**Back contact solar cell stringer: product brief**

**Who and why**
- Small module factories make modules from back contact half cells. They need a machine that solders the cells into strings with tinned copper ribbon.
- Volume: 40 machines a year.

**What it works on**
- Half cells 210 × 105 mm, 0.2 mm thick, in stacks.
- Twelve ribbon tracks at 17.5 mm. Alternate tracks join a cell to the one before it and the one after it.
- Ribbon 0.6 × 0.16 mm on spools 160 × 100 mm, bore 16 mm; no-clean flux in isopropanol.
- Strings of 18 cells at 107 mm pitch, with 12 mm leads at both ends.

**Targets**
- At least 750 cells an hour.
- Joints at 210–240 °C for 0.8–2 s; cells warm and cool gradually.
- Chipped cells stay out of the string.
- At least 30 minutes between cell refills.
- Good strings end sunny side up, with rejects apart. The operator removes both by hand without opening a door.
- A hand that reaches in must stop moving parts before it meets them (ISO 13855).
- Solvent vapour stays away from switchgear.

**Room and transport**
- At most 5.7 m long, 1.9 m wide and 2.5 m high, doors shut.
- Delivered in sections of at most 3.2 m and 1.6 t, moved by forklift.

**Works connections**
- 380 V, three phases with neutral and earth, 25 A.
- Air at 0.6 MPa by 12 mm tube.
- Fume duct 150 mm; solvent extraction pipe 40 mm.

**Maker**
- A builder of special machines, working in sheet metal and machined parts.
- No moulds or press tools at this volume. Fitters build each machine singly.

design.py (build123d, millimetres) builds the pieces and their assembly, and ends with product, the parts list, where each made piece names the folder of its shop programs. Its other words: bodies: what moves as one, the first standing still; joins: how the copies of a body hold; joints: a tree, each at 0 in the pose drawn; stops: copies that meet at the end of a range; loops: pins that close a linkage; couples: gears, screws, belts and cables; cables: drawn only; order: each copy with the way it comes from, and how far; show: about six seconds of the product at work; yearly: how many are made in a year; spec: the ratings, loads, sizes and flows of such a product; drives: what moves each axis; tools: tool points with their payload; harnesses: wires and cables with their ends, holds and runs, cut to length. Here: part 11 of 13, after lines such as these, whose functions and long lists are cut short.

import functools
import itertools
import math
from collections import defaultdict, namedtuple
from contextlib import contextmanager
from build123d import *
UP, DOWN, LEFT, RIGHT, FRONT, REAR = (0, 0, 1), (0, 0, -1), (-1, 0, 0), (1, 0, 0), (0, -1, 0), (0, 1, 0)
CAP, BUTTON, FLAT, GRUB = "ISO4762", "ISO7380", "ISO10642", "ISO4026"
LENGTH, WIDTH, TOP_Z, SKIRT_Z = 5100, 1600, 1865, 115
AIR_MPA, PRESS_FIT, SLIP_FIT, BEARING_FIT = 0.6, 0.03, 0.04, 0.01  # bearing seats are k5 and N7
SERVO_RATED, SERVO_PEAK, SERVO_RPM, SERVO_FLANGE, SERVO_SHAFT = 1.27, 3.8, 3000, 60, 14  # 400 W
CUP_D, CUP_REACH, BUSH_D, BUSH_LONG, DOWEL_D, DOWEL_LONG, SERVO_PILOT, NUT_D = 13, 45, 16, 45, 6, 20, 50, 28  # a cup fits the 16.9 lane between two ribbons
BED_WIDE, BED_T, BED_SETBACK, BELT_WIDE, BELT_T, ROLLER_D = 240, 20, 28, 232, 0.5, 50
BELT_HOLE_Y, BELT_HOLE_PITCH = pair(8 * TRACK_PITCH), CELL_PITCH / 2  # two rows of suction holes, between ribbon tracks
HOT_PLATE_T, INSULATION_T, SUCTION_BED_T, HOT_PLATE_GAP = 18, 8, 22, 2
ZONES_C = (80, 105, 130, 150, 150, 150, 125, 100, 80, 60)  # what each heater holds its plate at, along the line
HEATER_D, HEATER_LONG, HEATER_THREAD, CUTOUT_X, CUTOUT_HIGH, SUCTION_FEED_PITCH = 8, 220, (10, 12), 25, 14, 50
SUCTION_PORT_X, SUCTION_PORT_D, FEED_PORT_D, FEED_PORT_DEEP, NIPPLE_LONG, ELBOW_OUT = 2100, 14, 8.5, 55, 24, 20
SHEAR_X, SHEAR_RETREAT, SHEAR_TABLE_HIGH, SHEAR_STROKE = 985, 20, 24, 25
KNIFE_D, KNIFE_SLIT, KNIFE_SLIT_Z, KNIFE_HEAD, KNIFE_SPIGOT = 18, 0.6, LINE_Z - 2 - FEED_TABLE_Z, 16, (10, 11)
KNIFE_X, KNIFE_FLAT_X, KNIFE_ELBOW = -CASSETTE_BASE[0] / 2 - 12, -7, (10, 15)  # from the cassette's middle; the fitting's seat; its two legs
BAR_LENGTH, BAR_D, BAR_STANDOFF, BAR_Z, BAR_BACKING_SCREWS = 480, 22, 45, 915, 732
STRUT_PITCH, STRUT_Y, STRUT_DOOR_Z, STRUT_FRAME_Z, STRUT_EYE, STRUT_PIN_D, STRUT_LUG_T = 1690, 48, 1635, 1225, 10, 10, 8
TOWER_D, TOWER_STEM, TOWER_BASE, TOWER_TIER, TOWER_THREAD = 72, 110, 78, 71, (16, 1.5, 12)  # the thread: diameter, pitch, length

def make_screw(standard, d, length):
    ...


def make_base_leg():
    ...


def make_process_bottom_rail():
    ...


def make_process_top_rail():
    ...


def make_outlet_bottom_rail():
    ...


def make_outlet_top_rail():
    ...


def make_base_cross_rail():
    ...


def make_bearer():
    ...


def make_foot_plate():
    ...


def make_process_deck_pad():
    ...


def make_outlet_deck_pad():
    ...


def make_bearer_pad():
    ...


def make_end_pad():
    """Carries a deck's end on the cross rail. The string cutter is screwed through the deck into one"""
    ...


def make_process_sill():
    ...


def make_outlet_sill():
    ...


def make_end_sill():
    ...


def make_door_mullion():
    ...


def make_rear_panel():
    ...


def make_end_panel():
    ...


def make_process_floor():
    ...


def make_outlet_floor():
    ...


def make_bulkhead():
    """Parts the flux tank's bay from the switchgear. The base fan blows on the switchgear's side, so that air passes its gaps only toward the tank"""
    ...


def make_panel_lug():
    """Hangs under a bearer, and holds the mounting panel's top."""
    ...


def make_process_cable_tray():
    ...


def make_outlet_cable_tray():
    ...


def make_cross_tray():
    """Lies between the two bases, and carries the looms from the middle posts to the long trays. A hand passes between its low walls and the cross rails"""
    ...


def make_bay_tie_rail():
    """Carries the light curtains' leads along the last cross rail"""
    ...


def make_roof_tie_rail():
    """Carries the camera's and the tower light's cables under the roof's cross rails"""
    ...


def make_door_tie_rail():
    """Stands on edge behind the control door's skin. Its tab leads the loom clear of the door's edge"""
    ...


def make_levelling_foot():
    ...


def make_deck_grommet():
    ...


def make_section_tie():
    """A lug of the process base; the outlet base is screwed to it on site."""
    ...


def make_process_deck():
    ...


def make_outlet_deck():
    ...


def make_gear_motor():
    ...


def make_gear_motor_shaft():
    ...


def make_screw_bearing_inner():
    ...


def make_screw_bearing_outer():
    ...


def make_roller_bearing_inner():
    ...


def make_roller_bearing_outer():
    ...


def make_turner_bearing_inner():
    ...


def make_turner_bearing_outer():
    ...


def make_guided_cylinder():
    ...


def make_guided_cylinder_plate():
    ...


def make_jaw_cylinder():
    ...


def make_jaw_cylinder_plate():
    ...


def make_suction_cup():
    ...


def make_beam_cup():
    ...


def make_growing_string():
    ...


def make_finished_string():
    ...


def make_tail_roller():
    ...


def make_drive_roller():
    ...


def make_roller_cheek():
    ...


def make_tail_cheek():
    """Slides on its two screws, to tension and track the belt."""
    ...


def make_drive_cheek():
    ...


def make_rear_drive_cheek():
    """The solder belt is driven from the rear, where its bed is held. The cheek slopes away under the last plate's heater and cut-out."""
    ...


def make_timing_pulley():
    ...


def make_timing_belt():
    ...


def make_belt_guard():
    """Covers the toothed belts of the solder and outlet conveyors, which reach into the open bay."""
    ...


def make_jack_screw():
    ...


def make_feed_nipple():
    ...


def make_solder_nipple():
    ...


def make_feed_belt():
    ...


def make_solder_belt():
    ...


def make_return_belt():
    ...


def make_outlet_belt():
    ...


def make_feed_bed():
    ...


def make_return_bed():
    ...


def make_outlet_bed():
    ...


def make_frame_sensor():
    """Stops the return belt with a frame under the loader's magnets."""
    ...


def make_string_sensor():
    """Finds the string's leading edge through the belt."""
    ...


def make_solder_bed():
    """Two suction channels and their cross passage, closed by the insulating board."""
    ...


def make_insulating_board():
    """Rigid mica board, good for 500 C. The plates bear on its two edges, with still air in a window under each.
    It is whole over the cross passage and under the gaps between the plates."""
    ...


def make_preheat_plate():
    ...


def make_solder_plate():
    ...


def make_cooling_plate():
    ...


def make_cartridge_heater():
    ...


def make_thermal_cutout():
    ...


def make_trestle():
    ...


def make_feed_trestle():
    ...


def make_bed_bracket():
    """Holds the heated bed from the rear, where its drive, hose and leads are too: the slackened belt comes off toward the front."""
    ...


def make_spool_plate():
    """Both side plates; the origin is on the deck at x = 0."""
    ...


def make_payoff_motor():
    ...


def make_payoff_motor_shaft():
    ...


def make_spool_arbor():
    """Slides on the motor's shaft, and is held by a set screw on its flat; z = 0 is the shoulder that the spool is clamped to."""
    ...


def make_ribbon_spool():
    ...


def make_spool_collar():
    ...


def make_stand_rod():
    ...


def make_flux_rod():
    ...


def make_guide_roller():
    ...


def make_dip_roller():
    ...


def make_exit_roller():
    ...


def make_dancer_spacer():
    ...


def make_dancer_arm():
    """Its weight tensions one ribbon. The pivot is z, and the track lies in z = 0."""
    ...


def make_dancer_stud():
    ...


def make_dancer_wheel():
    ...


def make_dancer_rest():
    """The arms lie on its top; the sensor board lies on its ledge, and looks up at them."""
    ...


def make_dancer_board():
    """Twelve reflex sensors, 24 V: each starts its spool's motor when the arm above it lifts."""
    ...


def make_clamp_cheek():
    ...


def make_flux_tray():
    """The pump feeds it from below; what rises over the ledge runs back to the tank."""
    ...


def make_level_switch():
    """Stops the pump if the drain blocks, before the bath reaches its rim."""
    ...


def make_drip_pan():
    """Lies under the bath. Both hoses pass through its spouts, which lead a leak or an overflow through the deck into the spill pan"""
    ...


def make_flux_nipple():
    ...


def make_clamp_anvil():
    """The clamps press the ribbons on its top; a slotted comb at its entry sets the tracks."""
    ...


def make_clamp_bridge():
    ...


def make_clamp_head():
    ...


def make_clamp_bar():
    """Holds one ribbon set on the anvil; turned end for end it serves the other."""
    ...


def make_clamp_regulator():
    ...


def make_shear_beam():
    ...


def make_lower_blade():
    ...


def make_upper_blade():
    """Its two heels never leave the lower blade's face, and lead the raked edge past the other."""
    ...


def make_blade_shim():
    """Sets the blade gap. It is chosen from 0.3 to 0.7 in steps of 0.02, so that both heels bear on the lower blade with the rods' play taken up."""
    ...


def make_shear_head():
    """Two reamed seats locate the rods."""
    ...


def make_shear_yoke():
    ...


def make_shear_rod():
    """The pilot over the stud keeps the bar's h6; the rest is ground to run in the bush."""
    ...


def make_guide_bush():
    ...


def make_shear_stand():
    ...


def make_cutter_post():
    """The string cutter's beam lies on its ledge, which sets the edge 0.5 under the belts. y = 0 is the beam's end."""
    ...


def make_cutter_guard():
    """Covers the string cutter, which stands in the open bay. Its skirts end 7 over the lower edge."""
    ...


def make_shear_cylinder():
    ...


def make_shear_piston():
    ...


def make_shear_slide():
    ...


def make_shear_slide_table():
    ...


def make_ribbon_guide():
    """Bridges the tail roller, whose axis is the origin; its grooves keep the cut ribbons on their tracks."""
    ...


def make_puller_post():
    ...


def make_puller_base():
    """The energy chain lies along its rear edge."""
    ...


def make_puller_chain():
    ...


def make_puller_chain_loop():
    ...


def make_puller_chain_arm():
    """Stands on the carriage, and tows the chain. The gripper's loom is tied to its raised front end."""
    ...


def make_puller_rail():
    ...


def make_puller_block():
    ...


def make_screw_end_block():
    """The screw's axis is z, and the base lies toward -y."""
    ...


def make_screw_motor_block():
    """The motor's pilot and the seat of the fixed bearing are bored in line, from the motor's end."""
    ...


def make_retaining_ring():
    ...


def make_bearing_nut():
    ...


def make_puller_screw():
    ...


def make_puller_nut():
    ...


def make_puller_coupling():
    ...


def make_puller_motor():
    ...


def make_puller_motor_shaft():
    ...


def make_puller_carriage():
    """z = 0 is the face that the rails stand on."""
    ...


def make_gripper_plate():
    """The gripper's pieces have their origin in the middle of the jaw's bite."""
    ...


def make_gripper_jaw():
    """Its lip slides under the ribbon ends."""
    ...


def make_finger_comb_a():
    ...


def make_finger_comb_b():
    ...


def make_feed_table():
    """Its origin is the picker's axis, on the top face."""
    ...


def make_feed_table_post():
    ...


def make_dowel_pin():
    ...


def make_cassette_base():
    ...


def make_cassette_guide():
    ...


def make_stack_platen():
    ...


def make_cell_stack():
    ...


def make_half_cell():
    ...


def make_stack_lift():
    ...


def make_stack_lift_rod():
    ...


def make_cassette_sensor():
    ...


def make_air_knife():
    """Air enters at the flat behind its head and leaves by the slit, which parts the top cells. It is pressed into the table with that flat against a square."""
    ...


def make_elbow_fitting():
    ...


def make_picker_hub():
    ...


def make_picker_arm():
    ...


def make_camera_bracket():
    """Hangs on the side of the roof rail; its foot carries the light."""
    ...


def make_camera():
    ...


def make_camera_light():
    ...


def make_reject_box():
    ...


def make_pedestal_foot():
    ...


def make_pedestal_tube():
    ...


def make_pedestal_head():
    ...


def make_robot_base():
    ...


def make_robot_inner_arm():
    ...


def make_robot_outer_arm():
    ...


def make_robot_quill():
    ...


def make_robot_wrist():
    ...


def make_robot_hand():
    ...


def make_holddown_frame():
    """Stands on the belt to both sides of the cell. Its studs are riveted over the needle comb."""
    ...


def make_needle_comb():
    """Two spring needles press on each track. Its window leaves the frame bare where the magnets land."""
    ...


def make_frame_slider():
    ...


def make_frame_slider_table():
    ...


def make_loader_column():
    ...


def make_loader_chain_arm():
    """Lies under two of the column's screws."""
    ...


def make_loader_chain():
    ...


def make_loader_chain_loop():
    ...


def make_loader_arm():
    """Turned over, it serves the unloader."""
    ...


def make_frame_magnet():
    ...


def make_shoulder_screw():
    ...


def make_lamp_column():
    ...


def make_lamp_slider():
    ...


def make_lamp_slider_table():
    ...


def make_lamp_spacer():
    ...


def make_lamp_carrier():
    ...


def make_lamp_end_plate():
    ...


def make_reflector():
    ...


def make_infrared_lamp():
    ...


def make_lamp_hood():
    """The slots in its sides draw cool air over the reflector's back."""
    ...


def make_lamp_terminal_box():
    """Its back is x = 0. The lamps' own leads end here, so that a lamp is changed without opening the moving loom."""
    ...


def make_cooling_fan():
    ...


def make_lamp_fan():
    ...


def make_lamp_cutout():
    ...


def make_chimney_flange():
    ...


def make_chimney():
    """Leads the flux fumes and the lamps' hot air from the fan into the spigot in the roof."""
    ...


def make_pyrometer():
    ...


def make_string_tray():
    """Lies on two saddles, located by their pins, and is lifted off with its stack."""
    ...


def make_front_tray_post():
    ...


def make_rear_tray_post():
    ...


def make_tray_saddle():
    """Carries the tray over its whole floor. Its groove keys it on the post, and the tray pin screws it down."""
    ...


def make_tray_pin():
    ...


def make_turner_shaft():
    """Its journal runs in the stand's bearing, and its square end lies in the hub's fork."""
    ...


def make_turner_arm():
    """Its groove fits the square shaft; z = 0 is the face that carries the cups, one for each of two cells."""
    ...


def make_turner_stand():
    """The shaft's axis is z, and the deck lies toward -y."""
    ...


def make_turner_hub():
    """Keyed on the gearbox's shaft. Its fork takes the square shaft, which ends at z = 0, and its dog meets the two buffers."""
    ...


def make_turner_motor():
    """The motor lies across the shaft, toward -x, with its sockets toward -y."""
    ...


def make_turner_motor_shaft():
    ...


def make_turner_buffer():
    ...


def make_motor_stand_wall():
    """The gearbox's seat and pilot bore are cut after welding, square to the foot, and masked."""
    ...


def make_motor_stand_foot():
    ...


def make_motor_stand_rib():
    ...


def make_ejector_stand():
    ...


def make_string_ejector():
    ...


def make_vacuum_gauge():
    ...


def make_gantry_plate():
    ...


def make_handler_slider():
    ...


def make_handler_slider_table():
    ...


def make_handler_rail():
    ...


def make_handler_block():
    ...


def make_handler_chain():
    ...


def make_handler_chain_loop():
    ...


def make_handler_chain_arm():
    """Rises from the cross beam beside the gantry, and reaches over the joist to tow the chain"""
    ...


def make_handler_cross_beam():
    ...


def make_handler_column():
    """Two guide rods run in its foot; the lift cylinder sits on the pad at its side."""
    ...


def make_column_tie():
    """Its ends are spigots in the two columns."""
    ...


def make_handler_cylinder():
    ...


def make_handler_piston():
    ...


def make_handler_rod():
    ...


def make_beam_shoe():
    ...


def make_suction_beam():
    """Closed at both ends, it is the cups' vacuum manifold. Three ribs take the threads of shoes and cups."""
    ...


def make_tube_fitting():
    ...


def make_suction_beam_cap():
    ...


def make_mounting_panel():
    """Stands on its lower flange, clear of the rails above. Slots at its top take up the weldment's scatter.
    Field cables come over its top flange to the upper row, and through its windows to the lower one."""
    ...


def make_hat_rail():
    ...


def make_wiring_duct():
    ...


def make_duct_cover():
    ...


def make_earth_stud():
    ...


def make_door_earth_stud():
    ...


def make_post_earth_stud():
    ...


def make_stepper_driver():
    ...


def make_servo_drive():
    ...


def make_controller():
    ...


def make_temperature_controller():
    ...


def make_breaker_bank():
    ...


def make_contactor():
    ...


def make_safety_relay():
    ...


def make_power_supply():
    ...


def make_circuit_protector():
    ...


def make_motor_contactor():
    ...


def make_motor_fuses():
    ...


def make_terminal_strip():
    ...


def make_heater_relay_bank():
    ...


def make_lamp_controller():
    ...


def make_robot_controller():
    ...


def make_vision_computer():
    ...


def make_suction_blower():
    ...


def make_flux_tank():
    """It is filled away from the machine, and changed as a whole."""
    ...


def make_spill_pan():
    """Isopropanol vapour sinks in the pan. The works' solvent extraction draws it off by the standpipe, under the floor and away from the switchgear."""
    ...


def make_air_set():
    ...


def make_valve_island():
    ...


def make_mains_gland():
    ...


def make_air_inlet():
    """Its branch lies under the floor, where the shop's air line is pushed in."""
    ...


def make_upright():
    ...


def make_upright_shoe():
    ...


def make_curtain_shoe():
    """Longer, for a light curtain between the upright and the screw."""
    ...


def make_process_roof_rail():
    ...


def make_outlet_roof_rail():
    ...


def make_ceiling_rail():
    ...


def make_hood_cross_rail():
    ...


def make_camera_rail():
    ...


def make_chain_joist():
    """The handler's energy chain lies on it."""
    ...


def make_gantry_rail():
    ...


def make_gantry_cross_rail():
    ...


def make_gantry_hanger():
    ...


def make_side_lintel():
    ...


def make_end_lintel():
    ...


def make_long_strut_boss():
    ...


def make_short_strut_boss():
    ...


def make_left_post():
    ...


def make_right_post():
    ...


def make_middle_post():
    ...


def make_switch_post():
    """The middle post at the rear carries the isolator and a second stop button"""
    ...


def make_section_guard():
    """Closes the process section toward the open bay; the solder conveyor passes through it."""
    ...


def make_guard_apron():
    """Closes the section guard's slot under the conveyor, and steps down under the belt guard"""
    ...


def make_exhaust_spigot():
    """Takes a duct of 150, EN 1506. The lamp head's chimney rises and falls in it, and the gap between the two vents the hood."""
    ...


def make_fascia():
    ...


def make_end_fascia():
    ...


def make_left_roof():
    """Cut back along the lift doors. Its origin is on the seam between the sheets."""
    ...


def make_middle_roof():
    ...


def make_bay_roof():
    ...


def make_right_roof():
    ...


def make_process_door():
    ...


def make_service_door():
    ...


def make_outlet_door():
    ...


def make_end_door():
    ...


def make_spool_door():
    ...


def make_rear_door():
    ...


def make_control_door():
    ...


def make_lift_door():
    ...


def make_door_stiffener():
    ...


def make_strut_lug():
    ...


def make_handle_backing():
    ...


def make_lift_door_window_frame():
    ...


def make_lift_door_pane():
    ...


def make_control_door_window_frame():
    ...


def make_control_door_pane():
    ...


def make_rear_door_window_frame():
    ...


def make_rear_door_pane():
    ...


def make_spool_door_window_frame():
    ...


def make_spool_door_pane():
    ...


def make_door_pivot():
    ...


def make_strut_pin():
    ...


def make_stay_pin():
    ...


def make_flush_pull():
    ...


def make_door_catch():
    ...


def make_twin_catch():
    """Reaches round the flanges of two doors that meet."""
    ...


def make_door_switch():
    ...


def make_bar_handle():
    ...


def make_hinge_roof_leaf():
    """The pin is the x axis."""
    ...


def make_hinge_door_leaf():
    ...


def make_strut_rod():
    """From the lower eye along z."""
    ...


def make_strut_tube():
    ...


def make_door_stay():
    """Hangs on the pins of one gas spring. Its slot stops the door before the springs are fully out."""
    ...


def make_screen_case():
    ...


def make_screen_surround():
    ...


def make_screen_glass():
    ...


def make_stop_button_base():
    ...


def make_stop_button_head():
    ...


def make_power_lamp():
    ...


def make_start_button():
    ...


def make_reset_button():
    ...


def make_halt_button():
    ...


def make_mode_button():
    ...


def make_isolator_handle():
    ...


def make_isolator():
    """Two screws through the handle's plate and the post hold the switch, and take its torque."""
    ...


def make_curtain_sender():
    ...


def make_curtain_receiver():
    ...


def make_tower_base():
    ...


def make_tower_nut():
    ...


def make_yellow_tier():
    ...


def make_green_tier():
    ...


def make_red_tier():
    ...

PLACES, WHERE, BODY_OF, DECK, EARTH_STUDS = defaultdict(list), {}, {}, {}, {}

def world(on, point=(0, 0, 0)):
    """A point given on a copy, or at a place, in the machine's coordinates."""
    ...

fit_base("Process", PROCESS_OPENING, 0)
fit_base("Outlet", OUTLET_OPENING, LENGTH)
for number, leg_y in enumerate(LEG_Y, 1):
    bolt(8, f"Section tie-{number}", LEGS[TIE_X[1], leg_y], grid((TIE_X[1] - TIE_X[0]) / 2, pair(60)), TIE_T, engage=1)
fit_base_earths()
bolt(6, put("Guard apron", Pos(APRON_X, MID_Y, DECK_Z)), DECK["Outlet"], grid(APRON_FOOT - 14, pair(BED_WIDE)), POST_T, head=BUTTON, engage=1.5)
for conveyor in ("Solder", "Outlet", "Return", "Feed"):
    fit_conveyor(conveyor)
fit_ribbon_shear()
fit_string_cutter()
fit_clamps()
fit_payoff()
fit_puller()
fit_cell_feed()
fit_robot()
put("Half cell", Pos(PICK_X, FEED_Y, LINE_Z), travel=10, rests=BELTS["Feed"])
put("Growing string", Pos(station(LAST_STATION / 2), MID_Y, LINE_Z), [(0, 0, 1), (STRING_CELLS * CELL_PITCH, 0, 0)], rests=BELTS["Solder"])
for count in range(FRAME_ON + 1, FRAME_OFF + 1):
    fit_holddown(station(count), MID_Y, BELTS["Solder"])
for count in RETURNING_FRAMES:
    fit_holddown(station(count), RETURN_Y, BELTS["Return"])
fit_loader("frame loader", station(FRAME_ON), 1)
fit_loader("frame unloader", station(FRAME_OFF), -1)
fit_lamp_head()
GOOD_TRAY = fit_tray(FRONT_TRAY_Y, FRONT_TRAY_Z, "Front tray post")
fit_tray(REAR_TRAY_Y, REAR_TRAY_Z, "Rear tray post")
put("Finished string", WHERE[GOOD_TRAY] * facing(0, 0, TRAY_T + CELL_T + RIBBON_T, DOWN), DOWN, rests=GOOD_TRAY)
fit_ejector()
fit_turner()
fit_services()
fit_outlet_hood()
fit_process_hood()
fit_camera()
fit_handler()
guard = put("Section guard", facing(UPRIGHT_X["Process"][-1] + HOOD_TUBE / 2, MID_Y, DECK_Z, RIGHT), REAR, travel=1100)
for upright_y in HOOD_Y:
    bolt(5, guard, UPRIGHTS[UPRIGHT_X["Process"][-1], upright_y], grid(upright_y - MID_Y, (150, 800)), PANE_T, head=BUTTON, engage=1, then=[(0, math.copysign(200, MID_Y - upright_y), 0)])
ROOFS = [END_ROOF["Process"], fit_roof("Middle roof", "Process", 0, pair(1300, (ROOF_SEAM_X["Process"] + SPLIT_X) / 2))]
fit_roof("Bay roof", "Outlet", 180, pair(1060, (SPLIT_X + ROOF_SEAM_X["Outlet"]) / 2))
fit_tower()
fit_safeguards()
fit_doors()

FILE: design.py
# ---- Ratings
# Output: laying a cell, drawing its ribbons, setting a frame and indexing take 4.1 s in turn, which gives 880 cells an hour; feed and outlet work meanwhile.
#   Between two strings the belt steps 22 further and the ribbon set is 226 long; while that gap is under way, each index halts once more for lamps and unloader.
#   The outlet belt centres a cut string and the handler lifts it within 2 s; the next one passes under the turner's arms, 15 over the belt.
# Grip: a jaw's 68 N bend its six leaves of 26 N/mm by 0.44, at 345 MPa; a clamp's 121 N bend those of 46 N/mm as far, at 21 MPa. Both cylinders keep 1.5 of their stroke.
#   A ribbon that is 0.01 thin loses 0.3 of its 11 N, or 0.5 of its 20 N; its dancer pulls with less than 0.5 N.
# Puller: it takes the ribbons at 981, lays them at 1271.5 and runs out to 1284.5, with the lip 3 clear; for the long set 22 further. The stops lie at 976 and 1316.
# Trays: each weighs 58 N and lies on saddles 210 wide; it takes 300 N on the lip to tip it.
# Shears: 32/16 cylinders give 360 N at least; twelve ribbons of 0.1 mm2 part at 230 N, and the rake takes them one after another. The blade stays 8 from the cells.
# Lift doors: the weight turns each with 157 N m at most; two gas springs of 450 N on a lever of 215 hold it open with 193 N m.
# Cups: each holds 6.7 N at -85 kPa; a half cell weighs 0.1 N.
# Turner: arms, cups and string turn it with 4.4 N m, and the brake holds 32. The key bears 68 MPa at the rated torque, and 160 at the peak.
# Light curtains (ISO 13855, 2000 mm/s): curtain, relay and drive answer in 30 ms. The turner stops from 180 degrees a second in 25 ms more, which asks 110 mm, and its arms
#   keep 140; the handler stops in 35 ms more, which asks 130 mm, and its beam keeps 210. A cell that is touched comes off its cup.
SPEC = {
    "size": [LENGTH, WIDTH + 2 * BAR_STANDOFF + BAR_D, TOP_Z + TOWER_STEM + TOWER_BASE + 3 * TOWER_TIER],
    "grams": 2000000,
    "volts": 380, "watts": 15000, "bar": 10 * AIR_MPA, "range_c": [20, 240], "rpm": SERVO_RPM,
    "wetted": ["Flux tray-1", "Drip pan-1", "Flux tank-1", "Dip roller-1", "Exit roller-1"], "meets": ["no-clean flux in isopropanol"],
    "hot": {"Solder plate-1": max(ZONES_C), **{f"Cartridge heater-{number}": degrees + 20 for number, degrees in enumerate(ZONES_C, 1)}},
    "flows": [{"of": "air", "bar": 0.12, "in": world("Solder plate-1", (SUCTION_FEED_PITCH / 2, BELT_HOLE_Y[1], HOT_PLATE_T - 3)), "out": world("Solder nipple-1", (0, NIPPLE_LONG, ELBOW_OUT)), "bore": 4},
              {"of": "air", "bar": 0.12, "in": world("Feed bed-1", (0, BELT_HOLE_Y[0], ROLLER_D / 2 - 4)), "out": world("Feed nipple-1", (0, NIPPLE_LONG, ELBOW_OUT)), "bore": 4},
              {"of": "flux", "bar": 0, "in": world("Flux nipple-1", (0, 0, NIPPLE_LONG - 2)), "out": world("Flux nipple-2", (0, 0, NIPPLE_LONG - 2)), "bore": 4},
              {"of": "air", "bar": 0.5, "in": world("Elbow fitting-1", (0, KNIFE_ELBOW[1] - 2, KNIFE_ELBOW[0])), "out": world("Air knife-1", (0, 0, KNIFE_SLIT_Z + KNIFE_SLIT / 2)), "bore": 0.5},
              {"of": "air", "bar": 0.85, "in": world("Beam cup-1", (0, 0, CUP_REACH - 2)), "out": world("Tube fitting-1", (0, 0, 16)), "bore": 2}],
    "loads": [{"on": "Spool arbor-1", "newtons": 80, "way": DOWN, "at": world("Ribbon spool-1")},  # the heaviest spool, 8 kg
              {"on": "Stay pin-1", "newtons": 450, "way": DOWN, "at": world("Stay pin-1", (0, 0, STRUT_EYE / 2))}],  # a gas spring
    "work": [{"drive": shear, "by": "fluid", "out": shear, "travel": SHEAR_STROKE, "newtons": 230, "rated": 360} for shear in ("ribbon shear", "string cutter")],
    "mates": [["Spool arbor-1", "spool bore 16"], ["Cassette base-1", "half cell 210 x 105"], ["Exhaust spigot-1", "duct 150"], ["Air inlet-1", "push-in 12"], ["Hat rail-1", "DIN rail"]],
}

if __name__ == "__main__":
    assembly = Compound(children=[
        *[at * make_base_leg() for at in PLACES["Base leg"]],  # Base leg
        *[at * make_foot_plate() for at in PLACES["Foot plate"]],  # Foot plate
        *[at * make_process_bottom_rail() for at in PLACES["Process bottom rail"]],  # Process bottom rail
        *[at * make_process_top_rail() for at in PLACES["Process top rail"]],  # Process top rail
        *[at * make_base_cross_rail() for at in PLACES["Base cross rail"]],  # Base cross rail
        *[at * make_bearer() for at in PLACES["Bearer"]],  # Bearer
        *[at * make_process_floor() for at in PLACES["Process floor"]],  # Process floor
        *[at * make_bulkhead() for at in PLACES["Bulkhead"]],  # Bulkhead
        *[at * make_panel_lug() for at in PLACES["Panel lug"]],  # Panel lug
        *[at * make_process_deck_pad() for at in PLACES["Process deck pad"]],  # Process deck pad
        *[at * make_bearer_pad() for at in PLACES["Bearer pad"]],  # Bearer pad
        *[at * make_end_pad() for at in PLACES["End pad"]],  # End pad
        *[at * make_process_cable_tray() for at in PLACES["Process cable tray"]],  # Process cable tray
        *[at * make_process_sill() for at in PLACES["Process sill"]],  # Process sill
        *[at * make_section_tie() for at in PLACES["Section tie"]],  # Section tie
        *[at * make_end_sill() for at in PLACES["End sill"]],  # End sill
        *[at * make_levelling_foot() for at in PLACES["Levelling foot"]],  # Levelling foot
        *[at * make_process_deck() for at in PLACES["Process deck"]],  # Process deck
        *[at * make_deck_grommet() for at in PLACES["Deck grommet"]],  # Deck grommet
        *[at * make_outlet_bottom_rail() for at in PLACES["Outlet bottom rail"]],  # Outlet bottom rail
        *[at * make_outlet_top_rail() for at in PLACES["Outlet top rail"]],  # Outlet top rail
        *[at * make_outlet_floor() for at in PLACES["Outlet floor"]],  # Outlet floor
        *[at * make_outlet_deck_pad() for at in PLACES["Outlet deck pad"]],  # Outlet deck pad
        *[at * make_outlet_cable_tray() for at in PLACES["Outlet cable tray"]],  # Outlet cable tray
        *[at * make_cross_tray() for at in PLACES["Cross tray"]],  # Cross tray
        *[at * make_bay_tie_rail() for at in PLACES["Bay tie rail"]],  # Bay tie rail
        *[at * make_roof_tie_rail() for at in PLACES["Roof tie rail"]],  # Roof tie rail
        *[at * make_door_tie_rail() for at in PLACES["Door tie rail"]],  # Door tie rail
        *[at * make_outlet_sill() for at in PLACES["Outlet sill"]],  # Outlet sill
        *[at * make_door_mullion() for at in PLACES["Door mullion"]],  # Door mullion
        *[at * make_rear_panel() for at in PLACES["Rear panel"]],  # Rear panel
        *[at * make_end_panel() for at in PLACES["End panel"]],  # End panel
        *[at * make_outlet_deck() for at in PLACES["Outlet deck"]],  # Outlet deck
        *[at * make_earth_stud() for at in PLACES["Earth stud"]],  # Earth stud
        *[at * make_guard_apron() for at in PLACES["Guard apron"]],  # Guard apron
        *[at * make_bed_bracket() for at in PLACES["Bed bracket"]],  # Bed bracket
        *[at * make_solder_bed() for at in PLACES["Solder bed"]],  # Solder bed
        *[at * make_insulating_board() for at in PLACES["Insulating board"]],  # Insulating board
        *[at * make_preheat_plate() for at in PLACES["Preheat plate"]],  # Preheat plate
        *[at * make_cartridge_heater() for at in PLACES["Cartridge heater"]],  # Cartridge heater
        *[at * make_thermal_cutout() for at in PLACES["Thermal cutout"]],  # Thermal cutout
        *[at * make_solder_plate() for at in PLACES["Solder plate"]],  # Solder plate
        *[at * make_cooling_plate() for at in PLACES["Cooling plate"]],  # Cooling plate
        *[at * make_tail_roller() for at in PLACES["Tail roller"]],  # Tail roller
        *[at * make_tail_cheek() for at in PLACES["Tail cheek"]],  # Tail cheek
        *[at * make_roller_bearing_outer() for at in PLACES["Roller bearing outer"]],  # Roller bearing outer
        *[at * make_roller_bearing_inner() for at in PLACES["Roller bearing inner"]],  # Roller bearing inner
        *[at * make_drive_roller() for at in PLACES["Drive roller"]],  # Drive roller
        *[at * make_roller_cheek() for at in PLACES["Roller cheek"]],  # Roller cheek
        *[at * make_rear_drive_cheek() for at in PLACES["Rear drive cheek"]],  # Rear drive cheek
        *[at * make_solder_belt() for at in PLACES["Solder belt"]],  # Solder belt
        *[at * make_jack_screw() for at in PLACES["Jack screw"]],  # Jack screw
        *[at * make_dowel_pin() for at in PLACES["Dowel pin"]],  # Dowel pin
        *[at * make_solder_nipple() for at in PLACES["Solder nipple"]],  # Solder nipple
        *[at * make_gear_motor() for at in PLACES["Gear motor"]],  # Gear motor
        *[at * make_gear_motor_shaft() for at in PLACES["Gear motor shaft"]],  # Gear motor shaft
        *[at * make_timing_pulley() for at in PLACES["Timing pulley"]],  # Timing pulley
        *[at * make_timing_belt() for at in PLACES["Timing belt"]],  # Timing belt
        *[at * make_belt_guard() for at in PLACES["Belt guard"]],  # Belt guard
        *[at * make_trestle() for at in PLACES["Trestle"]],  # Trestle
        *[at * make_outlet_bed() for at in PLACES["Outlet bed"]],  # Outlet bed
        *[at * make_string_sensor() for at in PLACES["String sensor"]],  # String sensor
        *[at * make_drive_cheek() for at in PLACES["Drive cheek"]],  # Drive cheek
        *[at * make_outlet_belt() for at in PLACES["Outlet belt"]],  # Outlet belt
        *[at * make_return_bed() for at in PLACES["Return bed"]],  # Return bed
        *[at * make_frame_sensor() for at in PLACES["Frame sensor"]],  # Frame sensor
        *[at * make_return_belt() for at in PLACES["Return belt"]],  # Return belt
        *[at * make_feed_trestle() for at in PLACES["Feed trestle"]],  # Feed trestle
        *[at * make_feed_bed() for at in PLACES["Feed bed"]],  # Feed bed
        *[at * make_feed_belt() for at in PLACES["Feed belt"]],  # Feed belt
        *[at * make_feed_nipple() for at in PLACES["Feed nipple"]],  # Feed nipple
        *[at * make_shear_slide() for at in PLACES["Shear slide"]],  # Shear slide
        *[at * make_shear_slide_table() for at in PLACES["Shear slide table"]],  # Shear slide table
        *[at * make_shear_stand() for at in PLACES["Shear stand"]],  # Shear stand
        *[at * make_shear_beam() for at in PLACES["Shear beam"]],  # Shear beam
        *[at * make_guide_bush() for at in PLACES["Guide bush"]],  # Guide bush
        *[at * make_lower_blade() for at in PLACES["Lower blade"]],  # Lower blade
        *[at * make_shear_cylinder() for at in PLACES["Shear cylinder"]],  # Shear cylinder
        *[at * make_shear_piston() for at in PLACES["Shear piston"]],  # Shear piston
        *[at * make_shear_head() for at in PLACES["Shear head"]],  # Shear head
        *[at * make_blade_shim() for at in PLACES["Blade shim"]],  # Blade shim
        *[at * make_upper_blade() for at in PLACES["Upper blade"]],  # Upper blade
        *[at * make_shear_rod() for at in PLACES["Shear rod"]],  # Shear rod
        *[at * make_shear_yoke() for at in PLACES["Shear yoke"]],  # Shear yoke
        *[at * make_ribbon_guide() for at in PLACES["Ribbon guide"]],  # Ribbon guide
        *[at * make_cutter_post() for at in PLACES["Cutter post"]],  # Cutter post
        *[at * make_cutter_guard() for at in PLACES["Cutter guard"]],  # Cutter guard
        *[at * make_drip_pan() for at in PLACES["Drip pan"]],  # Drip pan
        *[at * make_clamp_cheek() for at in PLACES["Clamp cheek"]],  # Clamp cheek
        *[at * make_clamp_bridge() for at in PLACES["Clamp bridge"]],  # Clamp bridge
        *[at * make_guided_cylinder() for at in PLACES["Guided cylinder"]],  # Guided cylinder
        *[at * make_guided_cylinder_plate() for at in PLACES["Guided cylinder plate"]],  # Guided cylinder plate
        *[at * make_clamp_bar() for at in PLACES["Clamp bar"]],  # Clamp bar
        *[at * make_clamp_head() for at in PLACES["Clamp head"]],  # Clamp head
        *[at * make_clamp_regulator() for at in PLACES["Clamp regulator"]],  # Clamp regulator
        *[at * make_clamp_anvil() for at in PLACES["Clamp anvil"]],  # Clamp anvil
        *[at * make_flux_rod() for at in PLACES["Flux rod"]],  # Flux rod
        *[at * make_dip_roller() for at in PLACES["Dip roller"]],  # Dip roller
        *[at * make_exit_roller() for at in PLACES["Exit roller"]],  # Exit roller
        *[at * make_flux_tray() for at in PLACES["Flux tray"]],  # Flux tray
        *[at * make_flux_nipple() for at in PLACES["Flux nipple"]],  # Flux nipple
        *[at * make_level_switch() for at in PLACES["Level switch"]],  # Level switch
        *[at * make_spool_plate() for at in PLACES["Spool plate"]],  # Spool plate
        *[at * make_ribbon_spool() for at in PLACES["Ribbon spool"]],  # Ribbon spool
        *[at * make_payoff_motor() for at in PLACES["Payoff motor"]],  # Payoff motor
        *[at * make_payoff_motor_shaft() for at in PLACES["Payoff motor shaft"]],  # Payoff motor shaft
        *[at * make_spool_arbor() for at in PLACES["Spool arbor"]],  # Spool arbor
        *[at * make_spool_collar() for at in PLACES["Spool collar"]],  # Spool collar
        *[at * make_stand_rod() for at in PLACES["Stand rod"]],  # Stand rod
        *[at * make_guide_roller() for at in PLACES["Guide roller"]],  # Guide roller
        *[at * make_dancer_spacer() for at in PLACES["Dancer spacer"]],  # Dancer spacer
        *[at * make_dancer_arm() for at in PLACES["Dancer arm"]],  # Dancer arm
        *[at * make_dancer_stud() for at in PLACES["Dancer stud"]],  # Dancer stud
        *[at * make_dancer_wheel() for at in PLACES["Dancer wheel"]],  # Dancer wheel
        *[at * make_dancer_rest() for at in PLACES["Dancer rest"]],  # Dancer rest
        *[at * make_dancer_board() for at in PLACES["Dancer board"]],  # Dancer board
        *[at * make_puller_post() for at in PLACES["Puller post"]],  # Puller post
        *[at * make_puller_base() for at in PLACES["Puller base"]],  # Puller base
        *[at * make_puller_rail() for at in PLACES["Puller rail"]],  # Puller rail
        *[at * make_puller_block() for at in PLACES["Puller block"]],  # Puller block
        *[at * make_puller_carriage() for at in PLACES["Puller carriage"]],  # Puller carriage
        *[at * make_puller_screw() for at in PLACES["Puller screw"]],  # Puller screw
        *[at * make_puller_nut() for at in PLACES["Puller nut"]],  # Puller nut
        *[at * make_screw_end_block() for at in PLACES["Screw end block"]],  # Screw end block
        *[at * make_screw_bearing_outer() for at in PLACES["Screw bearing outer"]],  # Screw bearing outer
        *[at * make_screw_bearing_inner() for at in PLACES["Screw bearing inner"]],  # Screw bearing inner
        *[at * make_screw_motor_block() for at in PLACES["Screw motor block"]],  # Screw motor block
        *[at * make_retaining_ring() for at in PLACES["Retaining ring"]],  # Retaining ring
        *[at * make_bearing_nut() for at in PLACES["Bearing nut"]],  # Bearing nut
        *[at * make_puller_coupling() for at in PLACES["Puller coupling"]],  # Puller coupling
        *[at * make_puller_motor() for at in PLACES["Puller motor"]],  # Puller motor
        *[at * make_puller_motor_shaft() for at in PLACES["Puller motor shaft"]],  # Puller motor shaft
        *[at * make_gripper_plate() for at in PLACES["Gripper plate"]],  # Gripper plate
        *[at * make_jaw_cylinder() for at in PLACES["Jaw cylinder"]],  # Jaw cylinder
        *[at * make_jaw_cylinder_plate() for at in PLACES["Jaw cylinder plate"]],  # Jaw cylinder plate
        *[at * make_finger_comb_b() for at in PLACES["Finger comb b"]],  # Finger comb b
        *[at * make_finger_comb_a() for at in PLACES["Finger comb a"]],  # Finger comb a
        *[at * make_gripper_jaw() for at in PLACES["Gripper jaw"]],  # Gripper jaw
        *[at * make_puller_chain_arm() for at in PLACES["Puller chain arm"]],  # Puller chain arm
        *[at * make_puller_chain() for at in PLACES["Puller chain"]],  # Puller chain
        *[at * make_puller_chain_loop() for at in PLACES["Puller chain loop"]],  # Puller chain loop
        *[at * make_feed_table_post() for at in PLACES["Feed table post"]],  # Feed table post
        *[at * make_feed_table() for at in PLACES["Feed table"]],  # Feed table
        *[at * make_stack_lift() for at in PLACES["Stack lift"]],  # Stack lift
        *[at * make_stack_lift_rod() for at in PLACES["Stack lift rod"]],  # Stack lift rod
        *[at * make_air_knife() for at in PLACES["Air knife"]],  # Air knife
        *[at * make_elbow_fitting() for at in PLACES["Elbow fitting"]],  # Elbow fitting
        *[at * make_cassette_sensor() for at in PLACES["Cassette sensor"]],  # Cassette sensor
        *[at * make_cassette_base() for at in PLACES["Cassette base"]],  # Cassette base
        *[at * make_cassette_guide() for at in PLACES["Cassette guide"]],  # Cassette guide
        *[at * make_stack_platen() for at in PLACES["Stack platen"]],  # Stack platen
        *[at * make_cell_stack() for at in PLACES["Cell stack"]],  # Cell stack
        *[at * make_picker_hub() for at in PLACES["Picker hub"]],  # Picker hub
        *[at * make_picker_arm() for at in PLACES["Picker arm"]],  # Picker arm
        *[at * make_suction_cup() for at in PLACES["Suction cup"]],  # Suction cup
        *[at * make_pedestal_foot() for at in PLACES["Pedestal foot"]],  # Pedestal foot
        *[at * make_pedestal_tube() for at in PLACES["Pedestal tube"]],  # Pedestal tube
        *[at * make_pedestal_head() for at in PLACES["Pedestal head"]],  # Pedestal head
        *[at * make_robot_base() for at in PLACES["Robot base"]],  # Robot base
        *[at * make_robot_inner_arm() for at in PLACES["Robot inner arm"]],  # Robot inner arm
        *[at * make_robot_outer_arm() for at in PLACES["Robot outer arm"]],  # Robot outer arm
        *[at * make_robot_quill() for at in PLACES["Robot quill"]],  # Robot quill
        *[at * make_robot_wrist() for at in PLACES["Robot wrist"]],  # Robot wrist
        *[at * make_robot_hand() for at in PLACES["Robot hand"]],  # Robot hand
        *[at * make_reject_box() for at in PLACES["Reject box"]],  # Reject box
        *[at * make_half_cell() for at in PLACES["Half cell"]],  # Half cell
        *[at * make_growing_string() for at in PLACES["Growing string"]],  # Growing string
        *[at * make_holddown_frame() for at in PLACES["Holddown frame"]],  # Holddown frame
        *[at * make_needle_comb() for at in PLACES["Needle comb"]],  # Needle comb
        *[at * make_frame_slider() for at in PLACES["Frame slider"]],  # Frame slider
        *[at * make_frame_slider_table() for at in PLACES["Frame slider table"]],  # Frame slider table
        *[at * make_loader_column() for at in PLACES["Loader column"]],  # Loader column
        *[at * make_loader_arm() for at in PLACES["Loader arm"]],  # Loader arm
        *[at * make_shoulder_screw() for at in PLACES["Shoulder screw"]],  # Shoulder screw
        *[at * make_frame_magnet() for at in PLACES["Frame magnet"]],  # Frame magnet
        *[at * make_loader_chain_arm() for at in PLACES["Loader chain arm"]],  # Loader chain arm
        *[at * make_loader_chain() for at in PLACES["Loader chain"]],  # Loader chain
        *[at * make_loader_chain_loop() for at in PLACES["Loader chain loop"]],  # Loader chain loop
        *[at * make_lamp_column() for at in PLACES["Lamp column"]],  # Lamp column
        *[at * make_lamp_slider() for at in PLACES["Lamp slider"]],  # Lamp slider
        *[at * make_lamp_slider_table() for at in PLACES["Lamp slider table"]],  # Lamp slider table
        *[at * make_lamp_spacer() for at in PLACES["Lamp spacer"]],  # Lamp spacer
        *[at * make_reflector() for at in PLACES["Reflector"]],  # Reflector
        *[at * make_lamp_carrier() for at in PLACES["Lamp carrier"]],  # Lamp carrier
        *[at * make_infrared_lamp() for at in PLACES["Infrared lamp"]],  # Infrared lamp
        *[at * make_lamp_end_plate() for at in PLACES["Lamp end plate"]],  # Lamp end plate
        *[at * make_lamp_hood() for at in PLACES["Lamp hood"]],  # Lamp hood
        *[at * make_lamp_terminal_box() for at in PLACES["Lamp terminal box"]],  # Lamp terminal box
        *[at * make_lamp_fan() for at in PLACES["Lamp fan"]],  # Lamp fan
        *[at * make_chimney_flange() for at in PLACES["Chimney flange"]],  # Chimney flange
        *[at * make_chimney() for at in PLACES["Chimney"]],  # Chimney
        *[at * make_pyrometer() for at in PLACES["Pyrometer"]],  # Pyrometer
        *[at * make_lamp_cutout() for at in PLACES["Lamp cutout"]],  # Lamp cutout
        *[at * make_front_tray_post() for at in PLACES["Front tray post"]],  # Front tray post
        *[at * make_tray_saddle() for at in PLACES["Tray saddle"]],  # Tray saddle
        *[at * make_tray_pin() for at in PLACES["Tray pin"]],  # Tray pin
        *[at * make_string_tray() for at in PLACES["String tray"]],  # String tray
        *[at * make_rear_tray_post() for at in PLACES["Rear tray post"]],  # Rear tray post
        *[at * make_finished_string() for at in PLACES["Finished string"]],  # Finished string
        *[at * make_ejector_stand() for at in PLACES["Ejector stand"]],  # Ejector stand

        *[at * make_string_ejector() for at in PLACES["String ejector"]],  # String ejector
        *[at * make_vacuum_gauge() for at in PLACES["Vacuum gauge"]],  # Vacuum gauge
        *[at * make_turner_shaft() for at in PLACES["Turner shaft"]],  # Turner shaft
        *[at * make_turner_arm() for at in PLACES["Turner arm"]],  # Turner arm
        *[at * make_turner_hub() for at in PLACES["Turner hub"]],  # Turner hub
        *[at * make_turner_stand() for at in PLACES["Turner stand"]],  # Turner stand
        *[at * make_turner_bearing_outer() for at in PLACES["Turner bearing outer"]],  # Turner bearing outer
        *[at * make_turner_bearing_inner() for at in PLACES["Turner bearing inner"]],  # Turner bearing inner
        *[at * make_motor_stand_foot() for at in PLACES["Motor stand foot"]],  # Motor stand foot
        *[at * make_motor_stand_wall() for at in PLACES["Motor stand wall"]],  # Motor stand wall
        *[at * make_motor_stand_rib() for at in PLACES["Motor stand rib"]],  # Motor stand rib
        *[at * make_turner_motor() for at in PLACES["Turner motor"]],  # Turner motor
        *[at * make_turner_motor_shaft() for at in PLACES["Turner motor shaft"]],  # Turner motor shaft
        *[at * make_turner_buffer() for at in PLACES["Turner buffer"]],  # Turner buffer
        *[at * make_mains_gland() for at in PLACES["Mains gland"]],  # Mains gland
        *[at * make_air_inlet() for at in PLACES["Air inlet"]],  # Air inlet
        *[at * make_robot_controller() for at in PLACES["Robot controller"]],  # Robot controller
        *[at * make_vision_computer() for at in PLACES["Vision computer"]],  # Vision computer
        *[at * make_spill_pan() for at in PLACES["Spill pan"]],  # Spill pan
        *[at * make_flux_tank() for at in PLACES["Flux tank"]],  # Flux tank
        *[at * make_suction_blower() for at in PLACES["Suction blower"]],  # Suction blower
        *[at * make_mounting_panel() for at in PLACES["Mounting panel"]],  # Mounting panel
        *[at * make_hat_rail() for at in PLACES["Hat rail"]],  # Hat rail
        *[at * make_wiring_duct() for at in PLACES["Wiring duct"]],  # Wiring duct
        *[at * make_duct_cover() for at in PLACES["Duct cover"]],  # Duct cover
        *[at * make_stepper_driver() for at in PLACES["Stepper driver"]],  # Stepper driver
        *[at * make_motor_fuses() for at in PLACES["Motor fuses"]],  # Motor fuses
        *[at * make_motor_contactor() for at in PLACES["Motor contactor"]],  # Motor contactor
        *[at * make_servo_drive() for at in PLACES["Servo drive"]],  # Servo drive
        *[at * make_circuit_protector() for at in PLACES["Circuit protector"]],  # Circuit protector
        *[at * make_controller() for at in PLACES["Controller"]],  # Controller
        *[at * make_temperature_controller() for at in PLACES["Temperature controller"]],  # Temperature controller
        *[at * make_breaker_bank() for at in PLACES["Breaker bank"]],  # Breaker bank
        *[at * make_contactor() for at in PLACES["Contactor"]],  # Contactor
        *[at * make_safety_relay() for at in PLACES["Safety relay"]],  # Safety relay
        *[at * make_power_supply() for at in PLACES["Power supply"]],  # Power supply
        *[at * make_terminal_strip() for at in PLACES["Terminal strip"]],  # Terminal strip
        *[at * make_heater_relay_bank() for at in PLACES["Heater relay bank"]],  # Heater relay bank
        *[at * make_lamp_controller() for at in PLACES["Lamp controller"]],  # Lamp controller
        *[at * make_air_set() for at in PLACES["Air set"]],  # Air set
        *[at * make_valve_island() for at in PLACES["Valve island"]],  # Valve island
        *[at * make_cooling_fan() for at in PLACES["Cooling fan"]],  # Cooling fan
        *[at * make_outlet_roof_rail() for at in PLACES["Outlet roof rail"]],  # Outlet roof rail
        *[at * make_hood_cross_rail() for at in PLACES["Hood cross rail"]],  # Hood cross rail
        *[at * make_upright() for at in PLACES["Upright"]],  # Upright
        *[at * make_upright_shoe() for at in PLACES["Upright shoe"]],  # Upright shoe
        *[at * make_curtain_shoe() for at in PLACES["Curtain shoe"]],  # Curtain shoe
        *[at * make_ceiling_rail() for at in PLACES["Ceiling rail"]],  # Ceiling rail
        *[at * make_chain_joist() for at in PLACES["Chain joist"]],  # Chain joist
        *[at * make_gantry_hanger() for at in PLACES["Gantry hanger"]],  # Gantry hanger
        *[at * make_gantry_rail() for at in PLACES["Gantry rail"]],  # Gantry rail
        *[at * make_gantry_cross_rail() for at in PLACES["Gantry cross rail"]],  # Gantry cross rail
        *[at * make_right_post() for at in PLACES["Right post"]],  # Right post
        *[at * make_fascia() for at in PLACES["Fascia"]],  # Fascia
        *[at * make_end_fascia() for at in PLACES["End fascia"]],  # End fascia
        *[at * make_right_roof() for at in PLACES["Right roof"]],  # Right roof
        *[at * make_process_roof_rail() for at in PLACES["Process roof rail"]],  # Process roof rail
        *[at * make_camera_rail() for at in PLACES["Camera rail"]],  # Camera rail
        *[at * make_end_lintel() for at in PLACES["End lintel"]],  # End lintel
        *[at * make_left_post() for at in PLACES["Left post"]],  # Left post
        *[at * make_middle_post() for at in PLACES["Middle post"]],  # Middle post
        *[at * make_side_lintel() for at in PLACES["Side lintel"]],  # Side lintel
        *[at * make_long_strut_boss() for at in PLACES["Long strut boss"]],  # Long strut boss
        *[at * make_short_strut_boss() for at in PLACES["Short strut boss"]],  # Short strut boss
        *[at * make_switch_post() for at in PLACES["Switch post"]],  # Switch post
        *[at * make_post_earth_stud() for at in PLACES["Post earth stud"]],  # Post earth stud
        *[at * make_left_roof() for at in PLACES["Left roof"]],  # Left roof
        *[at * make_camera_bracket() for at in PLACES["Camera bracket"]],  # Camera bracket
        *[at * make_camera() for at in PLACES["Camera"]],  # Camera
        *[at * make_camera_light() for at in PLACES["Camera light"]],  # Camera light
        *[at * make_gantry_plate() for at in PLACES["Gantry plate"]],  # Gantry plate
        *[at * make_handler_slider() for at in PLACES["Handler slider"]],  # Handler slider
        *[at * make_handler_slider_table() for at in PLACES["Handler slider table"]],  # Handler slider table
        *[at * make_handler_rail() for at in PLACES["Handler rail"]],  # Handler rail
        *[at * make_handler_block() for at in PLACES["Handler block"]],  # Handler block
        *[at * make_handler_column() for at in PLACES["Handler column"]],  # Handler column
        *[at * make_column_tie() for at in PLACES["Column tie"]],  # Column tie
        *[at * make_handler_cross_beam() for at in PLACES["Handler cross beam"]],  # Handler cross beam
        *[at * make_handler_cylinder() for at in PLACES["Handler cylinder"]],  # Handler cylinder
        *[at * make_handler_piston() for at in PLACES["Handler piston"]],  # Handler piston
        *[at * make_beam_shoe() for at in PLACES["Beam shoe"]],  # Beam shoe
        *[at * make_handler_rod() for at in PLACES["Handler rod"]],  # Handler rod
        *[at * make_suction_beam() for at in PLACES["Suction beam"]],  # Suction beam
        *[at * make_suction_beam_cap() for at in PLACES["Suction beam cap"]],  # Suction beam cap
        *[at * make_beam_cup() for at in PLACES["Beam cup"]],  # Beam cup
        *[at * make_tube_fitting() for at in PLACES["Tube fitting"]],  # Tube fitting
        *[at * make_handler_chain_arm() for at in PLACES["Handler chain arm"]],  # Handler chain arm
        *[at * make_handler_chain() for at in PLACES["Handler chain"]],  # Handler chain
        *[at * make_handler_chain_loop() for at in PLACES["Handler chain loop"]],  # Handler chain loop
        *[at * make_section_guard() for at in PLACES["Section guard"]],  # Section guard
        *[at * make_middle_roof() for at in PLACES["Middle roof"]],  # Middle roof
        *[at * make_exhaust_spigot() for at in PLACES["Exhaust spigot"]],  # Exhaust spigot
        *[at * make_bay_roof() for at in PLACES["Bay roof"]],  # Bay roof
        *[at * make_tower_base() for at in PLACES["Tower base"]],  # Tower base
        *[at * make_yellow_tier() for at in PLACES["Yellow tier"]],  # Yellow tier
        *[at * make_green_tier() for at in PLACES["Green tier"]],  # Green tier
        *[at * make_red_tier() for at in PLACES["Red tier"]],  # Red tier
        *[at * make_tower_nut() for at in PLACES["Tower nut"]],  # Tower nut
        *[at * make_isolator_handle() for at in PLACES["Isolator handle"]],  # Isolator handle
        *[at * make_isolator() for at in PLACES["Isolator"]],  # Isolator
        *[at * make_stop_button_base() for at in PLACES["Stop button base"]],  # Stop button base
        *[at * make_stop_button_head() for at in PLACES["Stop button head"]],  # Stop button head
        *[at * make_curtain_sender() for at in PLACES["Curtain sender"]],  # Curtain sender
        *[at * make_curtain_receiver() for at in PLACES["Curtain receiver"]],  # Curtain receiver
        *[at * make_door_switch() for at in PLACES["Door switch"]],  # Door switch
        *[at * make_lift_door() for at in PLACES["Lift door"]],  # Lift door
        *[at * make_door_stiffener() for at in PLACES["Door stiffener"]],  # Door stiffener
        *[at * make_strut_lug() for at in PLACES["Strut lug"]],  # Strut lug
        *[at * make_hinge_roof_leaf() for at in PLACES["Hinge roof leaf"]],  # Hinge roof leaf
        *[at * make_hinge_door_leaf() for at in PLACES["Hinge door leaf"]],  # Hinge door leaf
        *[at * make_lift_door_window_frame() for at in PLACES["Lift door window frame"]],  # Lift door window frame
        *[at * make_lift_door_pane() for at in PLACES["Lift door pane"]],  # Lift door pane
        *[at * make_handle_backing() for at in PLACES["Handle backing"]],  # Handle backing
        *[at * make_bar_handle() for at in PLACES["Bar handle"]],  # Bar handle
        *[at * make_strut_rod() for at in PLACES["Strut rod"]],  # Strut rod
        *[at * make_strut_tube() for at in PLACES["Strut tube"]],  # Strut tube
        *[at * make_door_stay() for at in PLACES["Door stay"]],  # Door stay
        *[at * make_stay_pin() for at in PLACES["Stay pin"]],  # Stay pin
        *[at * make_strut_pin() for at in PLACES["Strut pin"]],  # Strut pin
        *[at * make_door_catch() for at in PLACES["Door catch"]],  # Door catch
        *[at * make_process_door() for at in PLACES["Process door"]],  # Process door
        *[at * make_door_pivot() for at in PLACES["Door pivot"]],  # Door pivot
        *[at * make_flush_pull() for at in PLACES["Flush pull"]],  # Flush pull
        *[at * make_twin_catch() for at in PLACES["Twin catch"]],  # Twin catch
        *[at * make_outlet_door() for at in PLACES["Outlet door"]],  # Outlet door
        *[at * make_service_door() for at in PLACES["Service door"]],  # Service door
        *[at * make_end_door() for at in PLACES["End door"]],  # End door
        *[at * make_spool_door() for at in PLACES["Spool door"]],  # Spool door
        *[at * make_spool_door_window_frame() for at in PLACES["Spool door window frame"]],  # Spool door window frame
        *[at * make_spool_door_pane() for at in PLACES["Spool door pane"]],  # Spool door pane
        *[at * make_rear_door() for at in PLACES["Rear door"]],  # Rear door
        *[at * make_rear_door_window_frame() for at in PLACES["Rear door window frame"]],  # Rear door window frame
        *[at * make_rear_door_pane() for at in PLACES["Rear door pane"]],  # Rear door pane
        *[at * make_control_door() for at in PLACES["Control door"]],  # Control door
        *[at * make_door_earth_stud() for at in PLACES["Door earth stud"]],  # Door earth stud
        *[at * make_control_door_window_frame() for at in PLACES["Control door window frame"]],  # Control door window frame
        *[at * make_control_door_pane() for at in PLACES["Control door pane"]],  # Control door pane

        *[at * make_screen_case() for at in PLACES["Screen case"]],  # Screen case
        *[at * make_screen_surround() for at in PLACES["Screen surround"]],  # Screen surround
        *[at * make_screen_glass() for at in PLACES["Screen glass"]],  # Screen glass
        *[at * make_power_lamp() for at in PLACES["Power lamp"]],  # Power lamp
        *[at * make_start_button() for at in PLACES["Start button"]],  # Start button
        *[at * make_reset_button() for at in PLACES["Reset button"]],  # Reset button
        *[at * make_halt_button() for at in PLACES["Halt button"]],  # Halt button
        *[at * make_mode_button() for at in PLACES["Mode button"]],  # Mode button
        *[at * make_screw(BUTTON, 4, 8) for at in PLACES["Button screw M4x8"]],  # Button screw M4x8
        *[at * make_screw(BUTTON, 5, 6) for at in PLACES["Button screw M5x6"]],  # Button screw M5x6
        *[at * make_screw(BUTTON, 5, 8) for at in PLACES["Button screw M5x8"]],  # Button screw M5x8
        *[at * make_screw(BUTTON, 5, 10) for at in PLACES["Button screw M5x10"]],  # Button screw M5x10
        *[at * make_screw(BUTTON, 6, 12) for at in PLACES["Button screw M6x12"]],  # Button screw M6x12
        *[at * make_screw(BUTTON, 8, 10) for at in PLACES["Button screw M8x10"]],  # Button screw M8x10
        *[at * make_screw(CAP, 3, 8) for at in PLACES["Cap screw M3x8"]],  # Cap screw M3x8
        *[at * make_screw(CAP, 3, 10) for at in PLACES["Cap screw M3x10"]],  # Cap screw M3x10
        *[at * make_screw(CAP, 4, 10) for at in PLACES["Cap screw M4x10"]],  # Cap screw M4x10
        *[at * make_screw(CAP, 4, 16) for at in PLACES["Cap screw M4x16"]],  # Cap screw M4x16
        *[at * make_screw(CAP, 4, 20) for at in PLACES["Cap screw M4x20"]],  # Cap screw M4x20
        *[at * make_screw(CAP, 4, 25) for at in PLACES["Cap screw M4x25"]],  # Cap screw M4x25
        *[at * make_screw(CAP, 4, 30) for at in PLACES["Cap screw M4x30"]],  # Cap screw M4x30
        *[at * make_screw(CAP, 4, 35) for at in PLACES["Cap screw M4x35"]],  # Cap screw M4x35
        *[at * make_screw(CAP, 4, 45) for at in PLACES["Cap screw M4x45"]],  # Cap screw M4x45
        *[at * make_screw(CAP, 5, 10) for at in PLACES["Cap screw M5x10"]],  # Cap screw M5x10
        *[at * make_screw(CAP, 5, 12) for at in PLACES["Cap screw M5x12"]],  # Cap screw M5x12
        *[at * make_screw(CAP, 5, 16) for at in PLACES["Cap screw M5x16"]],  # Cap screw M5x16
        *[at * make_screw(CAP, 5, 20) for at in PLACES["Cap screw M5x20"]],  # Cap screw M5x20
        *[at * make_screw(CAP, 5, 25) for at in PLACES["Cap screw M5x25"]],  # Cap screw M5x25
        *[at * make_screw(CAP, 5, 35) for at in PLACES["Cap screw M5x35"]],  # Cap screw M5x35
        *[at * make_screw(CAP, 5, 60) for at in PLACES["Cap screw M5x60"]],  # Cap screw M5x60
